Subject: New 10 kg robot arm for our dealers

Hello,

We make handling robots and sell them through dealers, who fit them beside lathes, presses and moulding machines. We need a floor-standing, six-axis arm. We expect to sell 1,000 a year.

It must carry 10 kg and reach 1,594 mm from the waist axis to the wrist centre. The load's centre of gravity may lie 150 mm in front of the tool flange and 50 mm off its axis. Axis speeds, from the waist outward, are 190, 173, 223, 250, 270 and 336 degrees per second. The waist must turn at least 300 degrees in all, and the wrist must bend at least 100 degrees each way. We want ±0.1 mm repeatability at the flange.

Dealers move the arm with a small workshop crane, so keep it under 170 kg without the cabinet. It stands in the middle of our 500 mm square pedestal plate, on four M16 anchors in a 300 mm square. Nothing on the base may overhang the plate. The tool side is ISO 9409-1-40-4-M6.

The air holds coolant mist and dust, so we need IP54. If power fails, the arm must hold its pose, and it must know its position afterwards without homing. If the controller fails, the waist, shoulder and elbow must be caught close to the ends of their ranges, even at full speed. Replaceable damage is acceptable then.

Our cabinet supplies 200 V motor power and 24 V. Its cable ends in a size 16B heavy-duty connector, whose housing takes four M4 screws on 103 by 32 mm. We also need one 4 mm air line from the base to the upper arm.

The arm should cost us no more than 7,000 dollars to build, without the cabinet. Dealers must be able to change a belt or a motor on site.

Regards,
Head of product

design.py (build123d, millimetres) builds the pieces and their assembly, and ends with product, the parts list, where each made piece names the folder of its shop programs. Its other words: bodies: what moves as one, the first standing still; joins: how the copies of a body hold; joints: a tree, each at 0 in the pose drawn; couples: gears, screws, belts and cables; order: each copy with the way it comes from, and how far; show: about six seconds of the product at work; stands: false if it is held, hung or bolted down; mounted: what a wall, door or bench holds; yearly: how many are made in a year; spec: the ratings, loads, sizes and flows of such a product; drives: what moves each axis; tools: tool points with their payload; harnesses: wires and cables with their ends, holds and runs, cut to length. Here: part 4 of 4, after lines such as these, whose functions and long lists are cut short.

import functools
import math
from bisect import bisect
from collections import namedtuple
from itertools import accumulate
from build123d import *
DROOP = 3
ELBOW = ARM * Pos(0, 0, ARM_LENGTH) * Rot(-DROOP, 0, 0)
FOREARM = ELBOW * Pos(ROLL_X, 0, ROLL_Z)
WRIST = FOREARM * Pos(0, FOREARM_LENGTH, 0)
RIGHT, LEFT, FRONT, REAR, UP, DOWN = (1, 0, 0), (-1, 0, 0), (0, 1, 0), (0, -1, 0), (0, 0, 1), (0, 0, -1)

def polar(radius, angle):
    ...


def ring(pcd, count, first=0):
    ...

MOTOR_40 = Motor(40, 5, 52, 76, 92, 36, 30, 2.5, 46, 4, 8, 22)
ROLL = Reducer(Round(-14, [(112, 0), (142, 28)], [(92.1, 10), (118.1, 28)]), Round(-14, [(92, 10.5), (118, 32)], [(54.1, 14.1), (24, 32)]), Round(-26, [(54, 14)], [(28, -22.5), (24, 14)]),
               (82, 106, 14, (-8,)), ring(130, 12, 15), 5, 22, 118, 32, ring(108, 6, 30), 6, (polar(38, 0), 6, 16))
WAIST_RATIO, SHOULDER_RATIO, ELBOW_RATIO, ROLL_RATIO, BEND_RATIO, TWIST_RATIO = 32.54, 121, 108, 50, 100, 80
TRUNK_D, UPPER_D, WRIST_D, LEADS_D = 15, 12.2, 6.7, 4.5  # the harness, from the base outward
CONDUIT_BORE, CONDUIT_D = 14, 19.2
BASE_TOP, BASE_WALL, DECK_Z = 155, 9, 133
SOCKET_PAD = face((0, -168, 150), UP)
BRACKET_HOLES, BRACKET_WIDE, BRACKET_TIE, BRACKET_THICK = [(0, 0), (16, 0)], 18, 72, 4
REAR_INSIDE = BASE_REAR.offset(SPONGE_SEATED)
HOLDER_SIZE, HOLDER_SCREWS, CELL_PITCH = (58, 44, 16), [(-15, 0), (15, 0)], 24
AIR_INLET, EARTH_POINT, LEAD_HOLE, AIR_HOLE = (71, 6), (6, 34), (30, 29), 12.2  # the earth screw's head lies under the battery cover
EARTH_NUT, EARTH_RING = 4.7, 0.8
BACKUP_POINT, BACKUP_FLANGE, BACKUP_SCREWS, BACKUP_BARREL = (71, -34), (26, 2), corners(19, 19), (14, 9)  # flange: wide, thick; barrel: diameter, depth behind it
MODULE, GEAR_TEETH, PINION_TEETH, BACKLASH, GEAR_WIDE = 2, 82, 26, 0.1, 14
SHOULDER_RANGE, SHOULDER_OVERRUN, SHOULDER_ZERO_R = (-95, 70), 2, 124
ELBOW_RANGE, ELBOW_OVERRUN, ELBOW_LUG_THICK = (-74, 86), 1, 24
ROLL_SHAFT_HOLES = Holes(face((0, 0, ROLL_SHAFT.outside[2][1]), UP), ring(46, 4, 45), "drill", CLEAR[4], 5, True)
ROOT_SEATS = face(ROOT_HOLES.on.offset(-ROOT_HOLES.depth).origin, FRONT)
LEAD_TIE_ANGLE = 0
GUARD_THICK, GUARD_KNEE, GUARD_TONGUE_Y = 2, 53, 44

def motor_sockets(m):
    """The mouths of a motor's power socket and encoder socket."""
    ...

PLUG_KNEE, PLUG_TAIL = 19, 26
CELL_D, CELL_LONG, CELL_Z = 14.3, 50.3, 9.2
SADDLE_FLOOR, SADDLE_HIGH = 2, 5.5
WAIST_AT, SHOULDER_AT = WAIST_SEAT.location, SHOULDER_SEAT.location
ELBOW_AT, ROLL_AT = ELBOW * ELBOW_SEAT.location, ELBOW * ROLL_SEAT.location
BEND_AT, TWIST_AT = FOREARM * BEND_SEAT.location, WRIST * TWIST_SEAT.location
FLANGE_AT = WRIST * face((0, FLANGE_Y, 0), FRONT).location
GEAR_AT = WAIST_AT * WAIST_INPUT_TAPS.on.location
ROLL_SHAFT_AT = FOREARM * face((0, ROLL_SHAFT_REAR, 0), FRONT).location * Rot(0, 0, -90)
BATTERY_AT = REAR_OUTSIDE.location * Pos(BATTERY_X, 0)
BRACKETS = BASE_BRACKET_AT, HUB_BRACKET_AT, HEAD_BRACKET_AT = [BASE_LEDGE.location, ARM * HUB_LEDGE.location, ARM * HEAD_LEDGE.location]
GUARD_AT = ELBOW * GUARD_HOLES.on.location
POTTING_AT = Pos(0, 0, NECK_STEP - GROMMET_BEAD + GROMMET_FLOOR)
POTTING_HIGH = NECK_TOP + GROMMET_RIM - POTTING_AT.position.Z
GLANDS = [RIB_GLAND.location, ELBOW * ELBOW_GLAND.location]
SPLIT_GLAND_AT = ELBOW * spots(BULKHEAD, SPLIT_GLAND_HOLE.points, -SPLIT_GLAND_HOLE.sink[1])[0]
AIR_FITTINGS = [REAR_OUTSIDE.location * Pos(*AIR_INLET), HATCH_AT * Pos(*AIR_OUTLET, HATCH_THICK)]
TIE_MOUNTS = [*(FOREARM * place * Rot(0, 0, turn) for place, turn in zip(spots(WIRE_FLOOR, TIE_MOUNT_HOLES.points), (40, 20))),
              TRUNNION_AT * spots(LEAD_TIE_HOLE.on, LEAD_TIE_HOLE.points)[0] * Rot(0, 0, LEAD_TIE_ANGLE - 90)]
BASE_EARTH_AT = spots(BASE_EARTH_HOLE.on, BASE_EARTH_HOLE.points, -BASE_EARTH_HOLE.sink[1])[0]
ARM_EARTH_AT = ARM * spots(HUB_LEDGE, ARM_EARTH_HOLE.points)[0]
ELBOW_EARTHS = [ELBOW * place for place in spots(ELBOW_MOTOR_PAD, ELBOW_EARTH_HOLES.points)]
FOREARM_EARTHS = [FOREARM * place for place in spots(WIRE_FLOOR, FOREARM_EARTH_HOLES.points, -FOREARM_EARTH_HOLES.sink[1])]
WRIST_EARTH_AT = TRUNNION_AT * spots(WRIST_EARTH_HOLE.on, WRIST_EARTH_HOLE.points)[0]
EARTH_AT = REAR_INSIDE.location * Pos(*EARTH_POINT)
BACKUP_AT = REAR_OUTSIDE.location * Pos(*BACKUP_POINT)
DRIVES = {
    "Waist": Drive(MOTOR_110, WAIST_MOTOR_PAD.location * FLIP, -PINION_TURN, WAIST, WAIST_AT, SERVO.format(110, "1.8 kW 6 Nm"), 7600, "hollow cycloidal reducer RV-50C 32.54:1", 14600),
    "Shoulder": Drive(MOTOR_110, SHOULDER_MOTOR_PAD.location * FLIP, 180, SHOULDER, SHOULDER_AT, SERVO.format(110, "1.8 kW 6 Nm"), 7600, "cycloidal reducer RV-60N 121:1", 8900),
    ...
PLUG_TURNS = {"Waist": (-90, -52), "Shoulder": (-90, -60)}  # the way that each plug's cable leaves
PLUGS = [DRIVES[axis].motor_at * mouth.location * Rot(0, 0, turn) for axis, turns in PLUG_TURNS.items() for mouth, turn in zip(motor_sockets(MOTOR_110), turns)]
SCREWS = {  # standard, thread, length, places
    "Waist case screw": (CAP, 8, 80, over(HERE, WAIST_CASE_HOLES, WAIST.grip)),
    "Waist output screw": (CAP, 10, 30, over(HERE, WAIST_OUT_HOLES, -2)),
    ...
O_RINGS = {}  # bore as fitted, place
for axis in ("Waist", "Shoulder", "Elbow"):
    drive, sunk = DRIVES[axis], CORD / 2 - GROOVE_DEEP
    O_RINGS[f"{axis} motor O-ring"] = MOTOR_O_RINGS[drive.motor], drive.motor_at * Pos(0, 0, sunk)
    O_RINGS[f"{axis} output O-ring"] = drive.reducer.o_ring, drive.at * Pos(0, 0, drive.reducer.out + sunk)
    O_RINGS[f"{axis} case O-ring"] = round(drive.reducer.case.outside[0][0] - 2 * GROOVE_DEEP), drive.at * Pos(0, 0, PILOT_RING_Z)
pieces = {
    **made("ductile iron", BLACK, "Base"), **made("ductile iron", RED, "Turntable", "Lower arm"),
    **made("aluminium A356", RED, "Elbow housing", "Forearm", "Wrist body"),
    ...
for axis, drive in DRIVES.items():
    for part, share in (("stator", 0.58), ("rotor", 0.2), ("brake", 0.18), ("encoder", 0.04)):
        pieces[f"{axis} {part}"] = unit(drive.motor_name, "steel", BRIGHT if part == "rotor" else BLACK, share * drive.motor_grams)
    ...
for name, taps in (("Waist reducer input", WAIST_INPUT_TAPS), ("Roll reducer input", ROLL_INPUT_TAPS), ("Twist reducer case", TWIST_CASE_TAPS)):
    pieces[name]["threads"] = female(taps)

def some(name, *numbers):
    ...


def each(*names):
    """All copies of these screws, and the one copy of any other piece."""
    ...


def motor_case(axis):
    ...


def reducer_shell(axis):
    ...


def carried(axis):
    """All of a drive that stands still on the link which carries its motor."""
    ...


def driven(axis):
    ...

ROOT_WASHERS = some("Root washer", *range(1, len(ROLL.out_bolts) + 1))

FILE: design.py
bodies = {
    "base": each("Base") + driven("Waist"),
    "turntable": each("Turntable", "Waist stop", "Waist stop pin", "Stop screw", "Gear bearing outer", "Tube seal", "Input seal", "Grease nipple", "Vent plug", "Waist grommet", "Waist potting", "Gland")
    + carried("Waist") + carried("Shoulder") + some("Buffer", 1, 2) + each("Buffer screw") + ["Grease plug-1"] + some("Motor plug", 1, 2, 3, 4),
    "lower arm": each("Lower arm", "Arm earth screw", "Elbow stop", "Elbow stop pin") + driven("Shoulder") + driven("Elbow") + some("Dowel", 2, 3) + some("Grease nipple", 2, 3)
    + some("Cable bracket", 2, 3) + some("Bracket screw", 3, 4, 5, 6),
    "elbow": each("Elbow housing", "Elbow cap", "Cap screw", "Belt cover", "Belt cover screw", "Hatch", "Hatch screw", "Test port screw", "Side plug", "Split gland", "Roll motor plate", "Roll plate screw", "Roll belt", "Slim bearing outer")
    + each("Hatch gasket", "Cap gasket", "Belt cover gasket", "Shaft guard", "Guard screw", "Elbow earth screw") + carried("Elbow") + carried("Roll") + ["Input seal-2", "Elbow gland-1", "Air coupling-2", "Coupling nut-2", "Grease plug-2"],
    "forearm": each("Forearm", "Roll tube", "Tube collar", "Tube bearing inner", "Roll dowel", "Bend motor plate", "Bend plate screw", "Bend belt", "Fork cover screw", "Wrist bearing outer", "Bearing plate", "Belt bearing outer")
    + each("Forearm earth screw") + driven("Roll") + ROOT_WASHERS + carried("Bend") + [copy for name in ("Fork cover", "Fork gasket", "Edge bush", "Tie mount", "Tie mount screw") for copy in some(name, 1, 2)],
    "wrist": each("Wrist body", "Bend dowel", "Trunnion", "Trunnion screw", "Wrist bearing inner", "Pilot bearing outer", "Wrist earth screw", "Motor adapter", "Adapter screw") + driven("Bend") + carried("Twist") + ["Tie mount-3", "Tie mount screw-3"],
    "flange": each("Tool flange", "Twist dowel") + driven("Twist"),
    "waist gear": each("Waist reducer input", "Centre gear", "Gear screw", "Gear bearing inner"),
    "waist rotor": each("Waist rotor", "Pinion", "Pinion screw"),
    "shoulder rotor": each("Shoulder rotor", "Shoulder reducer input", "Shoulder gear screw"),
    "elbow rotor": each("Elbow rotor", "Elbow reducer input", "Elbow gear screw"),
    "roll shaft": each("Roll reducer input", "Roll shaft", "Roll shaft screw", "Roll pulley", "Roll key", "Roll spacer", "Slim bearing inner", "Tube bearing outer") + ["Pulley set screw-1"],
    "roll rotor": each("Roll rotor", "Roll motor pulley") + ["Pulley set screw-2"],
    "bend shaft": each("Bend reducer input", "Bend shaft", "Belt bearing inner", "Pilot bearing inner", "Bend pulley") + ["Pulley set screw-3"],
    "bend rotor": ["Bend rotor-1", "Bend pulley-2", "Pulley set screw-4"],
    "twist rotor": each("Twist rotor", "Twist reducer input")}


def point(place, x=0, y=0, z=0):
    return [round(v, 4) for v in (place * Pos(x, y, z)).position]


def way(place, direction=UP):
    return [round(v, 7) for v in (place * Pos(direction)).position - place.position]


def hinge(name, on, moves, place, direction=UP, limits=None):
    return {"name": name, "type": "hinge", "on": on, "moves": moves, "at": point(place), "axis": way(place, direction), **({"range": limits} if limits else {})}


joints = [
    hinge("waist", "base", "turntable", WAIST_AT, DOWN, [-165, 165]),
    hinge("shoulder", "turntable", "lower arm", SHOULDER_AT, UP, list(SHOULDER_RANGE)),
    hinge("elbow", "lower arm", "elbow", ELBOW_AT, UP, [limit + DROOP for limit in ELBOW_RANGE]),
    hinge("roll", "elbow", "forearm", ROLL_AT, UP, [-180, 180]),
    hinge("bend", "forearm", "wrist", WRIST, RIGHT, [-115, 115]),
    hinge("twist", "wrist", "flange", TWIST_AT, UP, [-360, 360]),
    hinge("waist gear", "turntable", "waist gear", GEAR_AT), hinge("waist rotor", "turntable", "waist rotor", DRIVES["Waist"].motor_at, DOWN),
    hinge("roll shaft", "elbow", "roll shaft", ROLL_AT), hinge("roll rotor", "elbow", "roll rotor", DRIVES["Roll"].motor_at, DOWN),
    hinge("bend shaft", "forearm", "bend shaft", BEND_AT), hinge("bend rotor", "forearm", "bend rotor", DRIVES["Bend"].motor_at, DOWN),
    hinge("shoulder rotor", "turntable", "shoulder rotor", DRIVES["Shoulder"].motor_at),
    hinge("elbow rotor", "elbow", "elbow rotor", DRIVES["Elbow"].motor_at),
    hinge("twist rotor", "wrist", "twist rotor", DRIVES["Twist"].motor_at)]


def reduced(follows, axis, ratio):
    return {"follows": follows, "drive": axis.lower(), "ratio": ratio, "between": each(f"{axis} reducer input", f"{axis} reducer output"), "unit": True}


couples = [
    reduced("waist gear", "Waist", -WAIST_RATIO), reduced("shoulder rotor", "Shoulder", SHOULDER_RATIO), reduced("elbow rotor", "Elbow", -ELBOW_RATIO),
    reduced("roll shaft", "Roll", -ROLL_RATIO), reduced("bend shaft", "Bend", -BEND_RATIO), reduced("twist rotor", "Twist", -TWIST_RATIO),
    {"follows": "waist rotor", "drive": "waist gear", "ratio": -GEAR_TEETH / PINION_TEETH, "between": ["Pinion-1", "Centre gear-1"]},
    {"follows": "roll rotor", "drive": "roll shaft", "between": ["Roll motor pulley-1", "Roll pulley-1"], "belt": "Roll belt-1"},
    {"follows": "bend rotor", "drive": "bend shaft", "between": ["Bend pulley-2", "Bend pulley-1"], "belt": "Bend belt-1"}]

AHEAD, ASTERN = way(ELBOW, FRONT), way(ELBOW, REAR)


def put(names, direction, travel):
    return {"put": [names] if isinstance(names, str) else names, "from": list(direction), "travel": travel}

def fasten(name, *numbers, further=3):
    _, _, length, places = SCREWS[name]
    return put(some(name, *numbers) or each(name), way(places[numbers[0] - 1 if numbers else 0]), length + further)


def group(name, *steps):
    return {"group": name, "steps": list(steps)}


def motor_steps(axis):
    ring_step = [put(f"{axis} motor O-ring-1", way(DRIVES[axis].motor_at), 60)] if f"{axis} motor O-ring" in O_RINGS else []
    return [{"put": motor_case(axis) + each(f"{axis} rotor")}, *ring_step]


def geared_motor_steps(axis):
    return [*motor_steps(axis), put(f"{axis} reducer input-1", way(DRIVES[axis].motor_at), 50), fasten(f"{axis} gear screw")]


def reducer_steps(axis, with_input=True):
    at = DRIVES[axis].at
    rings = [put(f"{axis} output O-ring-1", way(at), 10), put(f"{axis} case O-ring-1", way(at, DOWN), 80)] if DRIVES[axis].reducer.o_ring else []
    return [{"put": reducer_shell(axis) + each(f"{axis} reducer output") + each(f"{axis} reducer input") * with_input}, *rings]


def bearing(name, direction, travel):
    return put(each(f"{name} bearing inner", f"{name} bearing outer"), direction, travel)


# Each bearing is pressed by its tight ring on the bench, and then slides into place with its shaft.
order = [
    {"put": ["Base-1"]}, put("Waist tube-1", UP, 40), put("Waist bush-1", DOWN, 140), put(some("Post dowel", 1, 2), UP, 20), put("Stop post-1", UP, 30), fasten("Post screw"), put("Dowel-1", UP, 20), fasten("Drain plug"),
    group("centre gear", {"put": ["Centre gear-1"]}, bearing("Gear", UP, 20)),
    group("waist reducer", *reducer_steps("Waist"), put("@centre gear", UP, 20), fasten("Gear screw")),
    group("turntable", {"put": ["Turntable-1"]}, put("Tube seal-1", DOWN, 70), put("Waist stop pin-1", DOWN, 60), put("Waist stop-1", DOWN, 50), fasten("Stop screw"), put("@waist reducer", DOWN, 110),
          fasten("Waist case screw"), put("Grease nipple-1", UP, 15), fasten("Vent plug"), fasten("Grease plug", 1)),
    put("@turntable", UP, 170), fasten("Waist output screw", further=DECK_Z + 10), put("Cable bracket-1", DOWN, 50), fasten("Bracket screw", 1, 2),
    put("Floor plate-1", DOWN, 20), fasten("Floor screw"),  # the last step from underneath
    group("waist motor", *motor_steps("Waist"), put("Pinion-1", DOWN, 40), fasten("Pinion screw")), put("@waist motor", UP, 100), fasten("Waist motor screw"),
    put("Input seal-1", RIGHT, 50), group("shoulder reducer", *reducer_steps("Shoulder", False)), put("@shoulder reducer", RIGHT, 90), fasten("Shoulder case screw"),
    group("shoulder motor", *geared_motor_steps("Shoulder")), put("@shoulder motor", LEFT, 110), fasten("Shoulder motor screw"),
    put(some("Buffer", 1, 2), RIGHT, 50), fasten("Buffer screw", 1, 2), fasten("Buffer screw", 3, 4),
    group("lower arm", {"put": ["Lower arm-1"]}, put(some("Dowel", 2, 3), LEFT, 20), put("Elbow stop pin-1", LEFT, 30), put("Elbow stop-1", LEFT, 25), put(some("Grease nipple", 2, 3), RIGHT, 15)),
    put("@lower arm", RIGHT, 60), fasten("Shoulder output screw"),
    group("elbow reducer", *reducer_steps("Elbow", False)), group("elbow motor", *geared_motor_steps("Elbow")),
    group("roll shaft", {"put": ["Roll shaft-1"]}, bearing("Slim", ASTERN, 40), bearing("Tube", ASTERN, 10)),
    group("roll reducer", *reducer_steps("Roll"), put("@roll shaft", ASTERN, 20),
          *[{"put": [copy], "path": [way(ROLL_SHAFT_AT, (0, 0, -15)), way(ROLL_SHAFT_AT, (x, y, 0))]} for copy, (x, y) in zip(each("Roll shaft screw"), ROLL_SHAFT_HOLES.points)]),
    group("roll motor", *motor_steps("Roll"), put("Roll motor plate-1", ASTERN, 40), fasten("Roll motor screw"), put("Roll motor pulley-1", ASTERN, 30), fasten("Pulley set screw", 2)),
    group("elbow", {"put": ["Elbow housing-1"]}, put("Input seal-2", RIGHT, 110), put("@elbow reducer", RIGHT, 120), fasten("Elbow case screw"),
          fasten("Test port screw"), fasten("Side plug"), fasten("Grease plug", 2), put("@roll reducer", AHEAD, 230), fasten("Roll case screw"),
          {"put": ["Shaft guard-1"], "path": [[-10, 0, 0], way(ELBOW, (0, 0, -30)), [-130, 0, 0]]}, fasten("Guard screw"), put("@elbow motor", LEFT, 240), fasten("Elbow motor screw"),
          put("Roll spacer-1", ASTERN, 30), {"put": ["Roll key-1"], "path": [way(ELBOW, (0, 0, 5)), way(ELBOW, (0, -20, 0))]}, put("Roll pulley-1", ASTERN, 30), fasten("Pulley set screw", 1),
          put("@roll motor", ASTERN, 170), fasten("Roll plate screw"), put("Roll belt-1", ASTERN, 30)),  # each belt goes on slack, before its plate is slid and tightened
    put("@elbow", LEFT, 60), fasten("Elbow output screw"),
    group("wrist body", {"put": ["Wrist body-1"]}, put("Bend dowel-1", LEFT, 20)),
    group("trunnion", {"put": ["Trunnion-1"]}, bearing("Wrist", LEFT, 20), put("Tie mount-3", RIGHT, 10), fasten("Tie mount screw", 3)),
    group("tool flange", {"put": ["Tool flange-1"]}, put("Twist dowel-1", ASTERN, 10)),
    group("bend motor", *motor_steps("Bend"), put("Bend motor plate-1", LEFT, 40), fasten("Bend motor screw"), put("Bend pulley-2", LEFT, 30), fasten("Pulley set screw", 4)),
    group("bend shaft", {"put": ["Bend shaft-1"]}, bearing("Belt", LEFT, 25), put("Bend reducer input-1", RIGHT, 25), bearing("Pilot", RIGHT, 10)),
    group("bend reducer", *reducer_steps("Bend", False), put("@bend shaft", LEFT, 30), put("Bearing plate-1", LEFT, 25), put("Bend pulley-1", LEFT, 30), fasten("Pulley set screw", 3)), group("twist motor", *motor_steps("Twist")),
    group("twist drive", *reducer_steps("Twist"), put("Motor adapter-1", ASTERN, 20), fasten("Adapter screw"), put("@twist motor", ASTERN, 40), fasten("Twist motor screw")),
    group("roll tube", {"put": ["Tube collar-1"]}, put("Roll tube-1", ASTERN, 30), put("Edge bush-1", ASTERN, 10), put("Edge bush-2", AHEAD, 10)),
    group("forearm", {"put": ["Forearm-1"]}, put("Roll dowel-1", ASTERN, 20), put("@roll tube", ASTERN, 40), put("@wrist body", AHEAD, 130), put("@bend reducer", LEFT, 50), fasten("Bend case screw"),
          fasten("Bend output screw", further=100), put("@trunnion", RIGHT, 50), fasten("Trunnion screw"), put(some("Tie mount", 1, 2), RIGHT, 30), fasten("Tie mount screw", 1, 2),
          put("@bend motor", LEFT, 130), fasten("Bend plate screw"), put("Bend belt-1", LEFT, 30),
          put("@twist drive", AHEAD, 120), fasten("Twist case screw"), put("@tool flange", AHEAD, 20), fasten("Twist output screw")),
    put("@forearm", AHEAD, 280),
    *[{"put": [copy], "path": [way(FOREARM, (0, 28, 0)), way(FOREARM * ROOT_SEATS.location, (2 * x, 2 * y, 0))]} for row in (ROOT_WASHERS, each("Roll output screw")) for copy, (x, y) in zip(row, ROLL.out_bolts)],
    # The finished harnesses are drawn in here, from the turntable down and up. What they carry with them is then made fast, and the split glands close round them.
    # The waist's plug is cast on the harness bench, round etched and degreased wires, and tested for leaks. Only then are the wires below it greased.
    group("waist plug", {"put": ["Waist grommet-1"]}, {"put": ["Waist potting-1"], "in_place": "poured"}), put("@waist plug", UP, 20),
    {"put": ["Cable bracket-2"], "path": [[4, 0, 0], [0, 0, -4], [12, 0, 0], [0, 0, -26], [60, 0, 0]]}, {"put": ["Cable bracket-3"], "path": [[16, 0, 0], [0, 0, 62], [50, 0, 0]]},
    fasten("Bracket screw", 3, 4, 5, 6), fasten("Arm earth screw"), put(each("Gland", "Elbow gland"), RIGHT, 20), put("Split gland-1", ASTERN, 30), put("Base socket-1", UP, 20), fasten("Socket screw"),
    put(some("Motor plug", 1, 2), REAR, 20), put(some("Motor plug", 3, 4), DOWN, 20), fasten("Base earth screw", further=30),
    fasten("Elbow earth screw", further=120), fasten("Forearm earth screw", further=20), fasten("Wrist earth screw", further=20),
    group("hatch", {"put": ["Hatch-1"]}, put("Air coupling-2", ASTERN, 20), put("Coupling nut-2", AHEAD, 20)),
    group("rear plate", {"put": ["Rear plate-1"]}, put(some("Standoff", 1, 2, 3, 4), REAR, 15), put("Grommet-1", REAR, 10), put("Air coupling-1", REAR, 20), put("Coupling nut-1", FRONT, 20),
          put("Backup socket-1", REAR, 20), fasten("Backup socket screw"), fasten("Earth screw"), put("Earth nut-1", FRONT, 20), put("Cell holder-1", REAR, 20), fasten("Holder screw"), put(some("Cell", 1, 2), REAR, 20),
          put("Encoder board-1", FRONT, 20), fasten("Board screw"), put("Earth nut-2", FRONT, 20)),
    put("Hatch gasket-1", ASTERN, 20), put("@hatch", ASTERN, 30), fasten("Hatch screw"),
    put("Rear gasket-1", REAR, 20), put(some("Plate spacer", 1, 2, 3, 4), REAR, 20), put("@rear plate", REAR, 40), fasten("Rear plate screw"),
    put("Battery gasket-1", REAR, 30), put("Battery cover-1", REAR, 30), fasten("Battery cover screw"),
    put("Fork gasket-1", RIGHT, 20), put("Fork cover-1", RIGHT, 20), fasten("Fork cover screw", *range(1, 7)),
    put("Fork gasket-2", LEFT, 20), put("Fork cover-2", LEFT, 20), fasten("Fork cover screw", *range(7, 13)),
    put("Belt cover gasket-1", ASTERN, 60), put("Belt cover-1", ASTERN, 60), fasten("Belt cover screw"),
    put("Cap gasket-1", LEFT, 80), put("Elbow cap-1", LEFT, 80), fasten("Cap screw"), put("Socket hood-1", UP, 30)]

# ---------------------------------------------------------------- Wiring
# The cabinet is left out. Its rails come in through the base socket:
#   200 V three-phase from one servo drive for each motor (amps below, peaks of three times that), by the harnesses Arm and Wrist
#   24 V, 2.6 A from its brake relays to the six brakes, which springs close, in the same plugs
#   5 V, 0.1 A and an RS-485 pair from each drive to its own encoder alone, by the Encoder link, its own fuse on the board and the same harnesses
#   3.6 V, under 1 mA from the two cells in the base, by the Cell lead and the board, keeps the encoders' turn counts; in storage a pack on the Backup socket does
# The stop buttons on cabinet and pendant open two contactors, which cut the drives and the brakes' 24 V.
# The waist and shoulder motors draw peaks of 16 A, on 40 A contacts, AWG16 and 20 A plugs; the others stay under their 10 A contacts.
# The socket's leading earth goes by wires of its own to base, rear plate, lower arm and elbow housing. From there AWG16 crosses the roll axis to the forearm,
# and AWG18 the bend axis to the wrist's trunnion: 0.06 ohm in all. Each ring has its own screw on a bare seat. The motors have their earth cores besides,
# the two large ones earth the turntable, and screws on bare seats bond the fork covers.
# Each encoder's screen runs through a contact of its own in every plug, and is earthed at its drive.
# On the turntable all single wires lie in polyamide conduit, which is joined to the waist potting by a glued boot and sealed in the motor plugs.
# The elbow's loop is too tight for conduit: from the shoulder on, one supple polyurethane jacket covers the bundle, and the elbow's gland seals on it.
MOTOR_WIRES = {"Waist": (16, 6, 0.6), "Shoulder": (16, 6, 0.6), "Elbow": (20, 3, 0.45), "Roll": (22, 2.8, 0.35), "Bend": (26, 1.3, 0.3), "Twist": (26, 0.9, 0.25)}  # AWG, amps, brake's amps
ENCODER_COLOURS = ("red", "black", "orange", "brown", "blue", "violet", "grey")
SOCKET_FLOOR = SOCKET_PAD.offset(18).location


def spot(place, at, direction, key="along", **more):
    return {"at": point(place, *at), key: way(place, direction), **more}


def end(on, by, place, at=(0, 0, 0), out=UP, **more):
    return spot(place, at, out, "out", on=on, by=by, **more)


def contacts(x, count, rows, pitch, amps):
    """The crimp contacts of one module of the base socket, in columns about x."""
    columns = math.ceil(count / rows)
    pins = {str(k + 1): point(SOCKET_FLOOR, x + pitch * (k // rows - (columns - 1) / 2), pitch * (k % rows - (rows - 1) / 2)) for k in range(count)}
    return end("Base socket-1", "ferrule", SOCKET_FLOOR, (x, 0, 0), DOWN, pins=pins, amps=amps)


def motor_ends(axis, power, encoder, **more):
    places = [DRIVES[axis].motor_at * mouth.location for mouth in motor_sockets(DRIVES[axis].motor)]
    hosts = ("encoder" if axis == "Bend" else "brake", "encoder")
    return {f"{axis} {kind}": end(f"{axis} {host}-1", by, place, row=way(place, RIGHT), **more)
            for kind, host, by, place in zip(("power", "encoder"), hosts, (power, encoder), places)}


PLUG_PAIRS = {"Wrist power": ("elbow", ELBOW, (-50, 10, 70), "Micro-Fit 2x6"), "Wrist encoder": ("elbow", ELBOW, (-30, 10, 66), "DF11 2x7"),
              "Twist power": ("forearm", WRIST, (58, -94, 31), "Micro-Fit 2x3"), "Twist encoder": ("forearm", WRIST, (57, -94, 19.5), "DF11 2x4")}


def inline(pair, out, mates):
    body, frame, at, by = PLUG_PAIRS[pair]
    return spot(frame, at, out, "out", by=by, row=way(frame), body=body, mates=mates)


def pins(name, first=0, count=6):
    return [f"{name}.{first + k}" for k in range(1, count + 1)]


def power_wires(axis, sources, targets):
    k, (gauge, amps, brake) = list(DRIVES).index(axis) + 1, MOTOR_WIRES[axis]
    cores = [(f"U{k}", gauge, "red", amps), (f"V{k}", gauge, "white", amps), (f"W{k}", gauge, "black", amps), ("PE", gauge, "green-yellow", 0),
             (f"BRAKE{k}+", 26, "orange", brake), (f"BRAKE{k}-", 26, "blue", brake)]
    return [[net, source, target, f"AWG{awg} PTFE {colour}", load] for source, target, (net, awg, colour, load) in zip(sources, targets, cores)]


def encoder_cores(axis, first=0, onto=0):
    k = list(DRIVES).index(axis) + 1
    nets = (f"5V_{k}", "GND", "VBAT", "GND", f"D{k}+", f"D{k}-", f"SCREEN{k}")
    return [[net, str(first + pin), str(onto + pin), colour, 0.1 if pin < 3 else 0.01] for pin, (net, colour) in enumerate(zip(nets, ENCODER_COLOURS), 1)]


def encoder_supply(axis, source, target, first=0):
    return [[net, f"{source}.{a}", f"{target}.{b}", f"AWG28 PTFE {colour}", amps] for net, a, b, colour, amps in encoder_cores(axis, first)[:4]]


def encoder_pair(axis, source, target, first=0):
    return {"kind": "1x2x0.08 screened robot cable", "d": 2, "from": source, "to": target, "cores": encoder_cores(axis, first)[4:]}


def conduit(*via, bore=CONDUIT_BORE):
    return {"via": list(via), "cover": f"conduit {bore}"}


def jacketed(*via):
    return {"via": list(via), "cover": "sleeve"}


def saddle(k, d):
    return spot(TIE_MOUNTS[k - 1], (0, 0, SADDLE_HIGH + d / 2), RIGHT, tie=f"Tie mount-{k}")


def cheek_point(x, radius, angle):
    return point(WRIST, x, *polar(radius, angle))


WRIST_AXES = ["Bend", "Twist"]  # these two share the plugs in the elbow
PLUG_NAMES = [f"{axis} {kind}" for axis in PLUG_TURNS for kind in ("power", "encoder")]
SOCKET_PINS = {axis: pins("heavy", 4 * k, 4) + pins("socket", 2 * k, 2) if axis in PLUG_TURNS else pins("socket", 6 * k - 8) for k, axis in enumerate(DRIVES)}
GUARD_TOP = GUARD_KNEE + 2 * GUARD_THICK

arm_harness = {
    "name": "Arm", "after": "Roll output screw-6",
    "ends": {
        "socket": contacts(1, 28, 6, 4.6, 10), "heavy": contacts(22, 8, 4, 7, 40), "socket earth": contacts(34, 4, 4, 7, 40),
        "base earth": end("Base earth screw-1", "ring M5", BASE_EARTH_AT, out=LEFT, row=list(REAR)),
        "earth": end("Earth nut-1", "ring M5", EARTH_AT, (0, 0, -EARTH_NUT), (*polar(1, 40), 0), row=list(FRONT)),
        "arm earth": end("Arm earth screw-1", "ring M5", ARM_EARTH_AT, out=RIGHT, row=list(RIGHT)),
        "elbow earth": end("Elbow earth screw-1", "ring M4", ELBOW_EARTHS[0], out=RIGHT, row=list(LEFT)),
        "air in": end("Air coupling-1", "fitting", AIR_FITTINGS[0], (0, 0, -14), DOWN), "air out": end("Air coupling-2", "fitting", AIR_FITTINGS[1], (0, 0, -14), DOWN),
        **{f"{axis} board": {"board": "Encoder board-1", "ref": f"J{k}", "keyed": "numbered sleeves"} for k, axis in enumerate(DRIVES, 1)},
        **{name: end(name.replace("power", "brake") + "-1", "M17 7", place, (PLUG_TAIL, 0, PLUG_KNEE), RIGHT, drawn=f"Motor plug-{k}", keyed="keyway", amps=20)
           for k, (name, place) in enumerate(zip(PLUG_NAMES, PLUGS), 1)},  # M17 stands for these plugs with an M20 ring
        **motor_ends("Elbow", "Mini-Fit 2x3", "Micro-Fit 2x4", keyed="length"), **motor_ends("Roll", "Mini-Fit 2x3", "Micro-Fit 2x4", keyed="length"),
        "Wrist power": inline("Wrist power", FRONT, "Wrist.power"), "Wrist encoder": inline("Wrist encoder", FRONT, "Wrist.encoder")},
    "holds": {
        "base": spot(BASE_BRACKET_AT, (BRACKET_TIE, 0, -TRUNK_D / 2), REAR, tie="Cable bracket-1"),
        "table": spot(POTTING_AT, (0, 0, POTTING_HIGH / 2), UP, by="Waist potting-1"),
        "motors": {"at": [-12, -2, 342], "along": [-0.5, 0, 0.87]},
        "rib": spot(GLANDS[0], (0, 0, 10), UP, by="Gland-1"),
        "hub": spot(HUB_BRACKET_AT, (BRACKET_TIE, 0, BRACKET_THICK + CONDUIT_D / 2), RIGHT, tie="Cable bracket-2"),  # these two are tied on the bench
        "head": spot(HEAD_BRACKET_AT, (BRACKET_TIE, 0, BRACKET_THICK + UPPER_D / 2), LEFT, tie="Cable bracket-3"),
        "elbow": spot(GLANDS[1], (0, 0, 10), DOWN, by="Elbow gland-1"),
        "fan": spot(GUARD_AT, (GUARD_TOP + UPPER_D / 2, 0, 24), UP, tie="Shaft guard-1"),
        "pairs": spot(GUARD_AT, (GUARD_TOP + 4, GUARD_TONGUE_Y, 50), FRONT, tie="Shaft guard-1")},
    "runs": [
        *[{"via": [name, 185, [x, -155, 85], "base"], "cover": "ties"} for name, x in (("socket", 1), ("heavy", 18), ("socket earth", 30))],
        ["base earth", 175, [42, -165, 98], "base"], ["earth", 185, [30, -160, 105], "base"], ["air in", 180, "base"],
        *[[f"{axis} board", 160, [22 * k - 62, -128, 84], "base"] for k, axis in enumerate(DRIVES)],
        # Loose and greased, the wires make one open turn in the base and rise through the waist tube: the turn winds and unwinds with the axis.
        ["base", 770, [25, -35, 40], [90, -5, 22], [95, 65, 18], [25, 105, 18], [-45, 80, 18], [-52, 25, 24], [-14, 0, 55], [4, -3, 110], [2, 0, 220], "table"],
        *[{"via": ["table", length, onward], "cover": "shrink"} for length, onward in ((85, "rib"), (35, "motors"))],  # a boot that is lined with adhesive
        conduit("motors", 220, [-30, -35, 380], [-55, -74, 378], [-92, -78, 395], "Waist power", bore=7), ["motors", 220, [-28, -20, 405], [-45, -66, 455], "Waist encoder"],
        conduit("motors", 215, [-28, 25, 378], [-40, 82, 364], [-80, 116, 354], "Shoulder power", bore=7), ["motors", 245, [-32, 22, 374], [-48, 72, 364], [-110, 82, 362], "Shoulder encoder"],
        conduit("rib", 345, [130, -10, 361], [176, 35, 382], [180, 90, 420], [160, 118, 465], "hub"),  # the loop round the shoulder
        ["hub", 90, "arm earth"],  # leaves through the sealed tee in which the conduit ends and the jacket begins
        jacketed("hub", 505, [166, 120, 760], "head"),
        jacketed("head", 262, [156, 120, 1065], [166, 120, 1115], [174, 122, 1165], [166, 125, 1200], "elbow"),  # the loop round the elbow
        jacketed("elbow", 145, "fan"),  # taut and straight, clear of the roll shaft
        ["fan", 125, point(ELBOW, -75, -8, 82), "Elbow power"], ["fan", 165, point(ELBOW, -75, 6, 86), point(ELBOW, -130, 2, 76), "Elbow encoder"],
        ["fan", 85, point(ELBOW, -42, 16, 128), "Roll power"], ["fan", 105, point(ELBOW, -44, 28, 126), "Roll encoder"],
        ["fan", 59, "pairs"], ["pairs", 105, point(ELBOW, -50, 72, 88), "Wrist power"], ["pairs", 120, point(ELBOW, -36, 76, 88), "Wrist encoder"],
        ["fan", 240, point(ELBOW, -58, -26, 88), point(ELBOW, -62, -62, 35), point(ELBOW, -35, -52, -10), "elbow earth"],
        ["fan", 255, point(ELBOW, -62, -22, 80), point(ELBOW, -55, -52, 30), point(ELBOW, -15, -58, 0), point(ELBOW, 30, -64, -4), "air out"]],
    "wires": [["PE", f"socket earth.{pin}", f"{name}.1", f"AWG{gauge} PTFE green-yellow"] for pin, (name, gauge) in enumerate((("base earth", 14), ("earth", 14), ("arm earth", 16), ("elbow earth", 16)), 1)]
    + [wire for axis in DRIVES for wire in power_wires(axis, SOCKET_PINS[axis], pins("Wrist power", 6 * WRIST_AXES.index(axis)) if axis in WRIST_AXES else pins(f"{axis} power"))],
    "cables": [{"kind": "PU hose 4x2.5 black", "d": 4, "from": "air in", "to": "air out"}]
    + [{"kind": "3x2x0.08 screened robot cable", "d": 3.5, "from": f"{axis} board", "to": "Wrist encoder" if axis in WRIST_AXES else f"{axis} encoder",
        "cores": encoder_cores(axis, 0, 7 * (axis == "Twist"))} for axis in DRIVES]}

wrist_harness = {
    "name": "Wrist", "after": "Roll output screw-6",
    "ends": {"power": inline("Wrist power", REAR, "Arm.Wrist power"), "encoder": inline("Wrist encoder", REAR, "Arm.Wrist encoder"), **motor_ends("Bend", "Nano-Fit 2x3", "JST GH 7"),
             "Twist power": inline("Twist power", REAR, "Twist leads.power"), "Twist encoder": inline("Twist encoder", REAR, "Twist leads.encoder"),
             "elbow earth": end("Elbow earth screw-2", "ring M4", ELBOW_EARTHS[1], out=FRONT, row=list(LEFT)), "forearm earth": end("Forearm earth screw-1", "ring M4", FOREARM_EARTHS[0], out=FRONT, row=list(RIGHT))},
    "holds": {"bulkhead": spot(SPLIT_GLAND_AT, (0, 0, 4), UP, by="Split gland-1"), "cheek": saddle(1, WRIST_D)},
    "runs": [
        ["power", 70, "bulkhead"], ["encoder", 70, "bulkhead"], ["elbow earth", 110, point(ELBOW, -24, -47, 30), point(ELBOW, -26, -36, 62), "bulkhead"],
        {"via": ["bulkhead", 925, *(point(FOREARM, *p) for p in ((-54, -100, 2), (-28, -114, 4), (-3, -98, 0), (0, -60, 0), (0, 200, 0), (12, 560, 0), (32, 635, -3), (48, 660, 5))), "cheek"],
         "cover": "braid"},  # twists along the roll axis
        ["cheek", 135, point(WRIST, 67, -105, 27), point(WRIST, 67, -72, 12), point(WRIST, 69, -92, -10), "Bend power"],
        ["cheek", 120, point(WRIST, 67, -105, 22), point(WRIST, 65, -76, 14), point(WRIST, 68, -92, 0), "Bend encoder"],
        ["cheek", 35, "Twist power"], ["cheek", 39, "Twist encoder"], ["cheek", 110, point(WRIST, 68, -108, 30), point(WRIST, 66, -80, 20), point(WRIST, 56, -73, 0), "forearm earth"]],
    "wires": [wire for k, axis in enumerate(WRIST_AXES) for wire in power_wires(axis, pins("power", 6 * k), pins(f"{axis} power")) + encoder_supply(axis, "encoder", f"{axis} encoder", 7 * k)]
    + [["PE", "elbow earth.1", "forearm earth.1", "AWG16 PTFE flex green-yellow"]],
    "cables": [encoder_pair(axis, "encoder", f"{axis} encoder", 7 * k) for k, axis in enumerate(WRIST_AXES)]}

# The last motor comes with flexible leads. They are tied on the trunnion, coil round it like a clock spring, and plug in under the fork's cover. The wrist's earth wire goes with them.
LEADS_AT = DRIVES["Twist"].motor_at * motor_sockets(MOTOR_40)[0].location
twist_harness = {
    "name": "Twist leads", "after": "Roll output screw-6",
    "ends": {"power": inline("Twist power", FRONT, "Wrist.Twist power"), "encoder": inline("Twist encoder", FRONT, "Wrist.Twist encoder"),
             "motor": end("Twist stator-1", "lead", LEADS_AT, pins={str(k): point(LEADS_AT, *at) for k, at in enumerate(ring(LEADS_D, 13), 1)}),
             "forearm earth": end("Forearm earth screw-2", "ring M4", FOREARM_EARTHS[1], out=(*polar(1, 120), 0), row=list(RIGHT)),
             "wrist earth": end("Wrist earth screw-1", "ring M4", WRIST_EARTH_AT, out=(*polar(1, LEAD_TIE_ANGLE + 35), 0), row=list(RIGHT), after="Wrist earth screw-1")},
    "holds": {"cheek": saddle(2, LEADS_D), "trunnion": saddle(3, LEADS_D)},
    "runs": [["power", 34, "cheek"], ["encoder", 37, "cheek"], ["forearm earth", 35, "cheek"], ["trunnion", 22, "wrist earth"],
             ["cheek", 250, *(cheek_point(61, radius, angle) for radius, angle in ((38, 90), (37, 30), (35, -30), (33, -90), (30, -150), (27, -210), (24, -270), (22, -320))), "trunnion"],
             ["trunnion", 100, cheek_point(63, 19, LEAD_TIE_ANGLE - 50), cheek_point(56, 5, LEAD_TIE_ANGLE - 100), point(WRIST, 40, 0, 0), "motor"]],
    "wires": power_wires("Twist", pins("power"), pins("motor", 7)) + encoder_supply("Twist", "encoder", "motor") + [["PE", "forearm earth.1", "wrist earth.1", "AWG18 PTFE flex green-yellow"]],
    "cables": [encoder_pair("Twist", "encoder", "motor")]}


def link_cores(k):
    cores = ((f"FEED{k}", "red", 0.1), ("GND", "black", 0.1), (f"D{k}+", "blue", 0.01), (f"D{k}-", "violet", 0.01), (f"SCREEN{k}", "grey", 0.01))
    return [[net, str(pin), str(pin), colour, amps] for pin, (net, colour, amps) in enumerate(cores, 5 * k - 4)]


link_harness = {
    "name": "Encoder link", "after": "Roll output screw-6",
    "ends": {"socket": contacts(-24, 5 * len(DRIVES), 5, 3.6, 4), "board": {"board": "Encoder board-1", "ref": "J7"}},
    "runs": [["socket", 140, [-24, -155, 130], [-24, -128, 104], "board"]],
    "cables": [{"kind": "2x2x0.08 screened cable", "d": 3, "from": "socket", "to": "board", "cores": link_cores(k)} for k in range(1, len(DRIVES) + 1)]}

cell_harness = {
    "name": "Cell lead", "after": "Board screw-4",
    "ends": {"cells": end("Cell holder-1", "lead", BATTERY_AT, (HOLDER_SIZE[0] / 2, 16, CELL_Z), RIGHT, row=list(UP), pitch=2), "board": {"board": "Encoder board-1", "ref": "J8", "fitted_in_place": True}},
    "runs": [["cells", 90, *(point(REAR_INSIDE.location, *LEAD_HOLE, z) for z in (9, -5, -22)), "board"]],
    "wires": [[net, f"cells.{pin}", f"board.{pin}", f"AWG26 {colour}", 0.01] for pin, (net, colour) in enumerate((("CELL1", "red"), ("GND", "black"), ("CELL2", "red"), ("GND", "black")), 1)]}

backup_harness = {
    "name": "Backup lead", "after": "Board screw-4",
    "ends": {"socket": end("Backup socket-1", "solder", BACKUP_AT, (0, 0, -BACKUP_BARREL[1]), DOWN, row=list(UP), pitch=3), "board": {"board": "Encoder board-1", "ref": "J9"}},
    "runs": [["socket", 60, "board"]],
    "wires": [["PACK", "socket.1", "board.1", "AWG26 red", 0.01], ["GND", "socket.2", "board.2", "AWG26 black", 0.01]]}

product = {
    "name": "Six-axis industrial robot arm, 10 kg",
    "yearly": 1000,
    "pieces": pieces,
    "bodies": bodies,
    "joins": [[a, b, "press"] for a, b in (
        ("Dowel-1", "Base-1"), ("Dowel-2", "Lower arm-1"), ("Dowel-3", "Lower arm-1"), ("Roll dowel-1", "Forearm-1"), ("Bend dowel-1", "Wrist body-1"), ("Twist dowel-1", "Tool flange-1"),
        ("Post dowel-1", "Base-1"), ("Post dowel-2", "Base-1"), ("Waist stop-1", "Waist stop pin-1"), ("Elbow stop pin-1", "Lower arm-1"), ("Elbow stop-1", "Elbow stop pin-1"),
        ("Waist grommet-1", "Turntable-1"), ("Waist bush-1", "Waist tube-1"), ("Edge bush-1", "Roll tube-1"), ("Edge bush-2", "Tube collar-1"),
        ("Tube seal-1", "Turntable-1"), ("Input seal-1", "Turntable-1"), ("Input seal-2", "Elbow housing-1"),
        ("Gear bearing inner-1", "Centre gear-1"), ("Slim bearing inner-1", "Roll shaft-1"), ("Tube bearing outer-1", "Roll shaft-1"), ("Wrist bearing inner-1", "Trunnion-1"),
        ("Belt bearing inner-1", "Bend shaft-1"), ("Pilot bearing inner-1", "Bend shaft-1"),
        *((copy, "Rear plate-1") for copy in some("Standoff", 1, 2, 3, 4)))]
    + [[copy, "Cell holder-1", "snap"] for copy in some("Cell", 1, 2)] + [["Waist potting-1", "Waist grommet-1", "glue"]]
    + [[a, b, "glue"] for a, b in (("Waist tube-1", "Base-1"), ("Waist stop pin-1", "Turntable-1"), ("Tube collar-1", "Forearm-1"), ("Roll tube-1", "Tube collar-1"),
                                   ("Bend reducer input-1", "Bend shaft-1"))],  # retaining compound
    "joints": joints,
    "couples": couples,
    # Torques at the joint: the lesser of what the reducer bears and the motor's torque times the ratio, less losses. Each drive limits its current to that.
    # At full speed the two large motors run at up to 3,500 rpm, the others at up to 4,500.
    "drives": [{"joint": axis.lower(), "by": each(f"{axis} stator", f"{axis} rotor"), "rated": rated, "peak": peak, "speed": speed, "brake": True} for axis, rated, peak, speed in (
        ("Waist", 470, 1225, 190), ("Shoulder", 580, 1500, 173), ("Elbow", 205, 610, 223), ("Roll", 60, 180, 250), ("Bend", 28, 57, 270), ("Twist", 10, 30, 336))],
    "tools": [{"on": "Tool flange-1", "at": point(FLANGE_AT), "payload_kg": 10}],
    "order": order,
    "harnesses": [arm_harness, wrist_harness, twist_harness, link_harness, cell_harness, backup_harness],
    "show": [
        {"move": {"waist": 60, "shoulder": -40, "elbow": -10, "roll": 0, "bend": -37, "twist": 0}, "seconds": 1.3},
        {"move": {"waist": 45, "shoulder": -5, "elbow": 10, "bend": -80}, "seconds": 0.8},
        {"move": {"waist": -70, "shoulder": 15, "elbow": 25, "roll": 90, "bend": 60, "twist": 180}, "seconds": 1.5},
        {"move": {"waist": -110, "shoulder": -50, "elbow": 15, "roll": 0, "bend": -52, "twist": 360}, "seconds": 1.3},
        {"move": {"waist": 0, "shoulder": 0, "elbow": 0, "roll": 0, "bend": 0, "twist": 0}, "seconds": 1.6}],
    "stands": False,
    "mounted": ["Base-1"],
    "spec": {"grams": 150000, "volts": 200, "ip": 54, "mates": [["Tool flange-1", "PCD 40"], ["Base-1", "holes 300"]]},
}
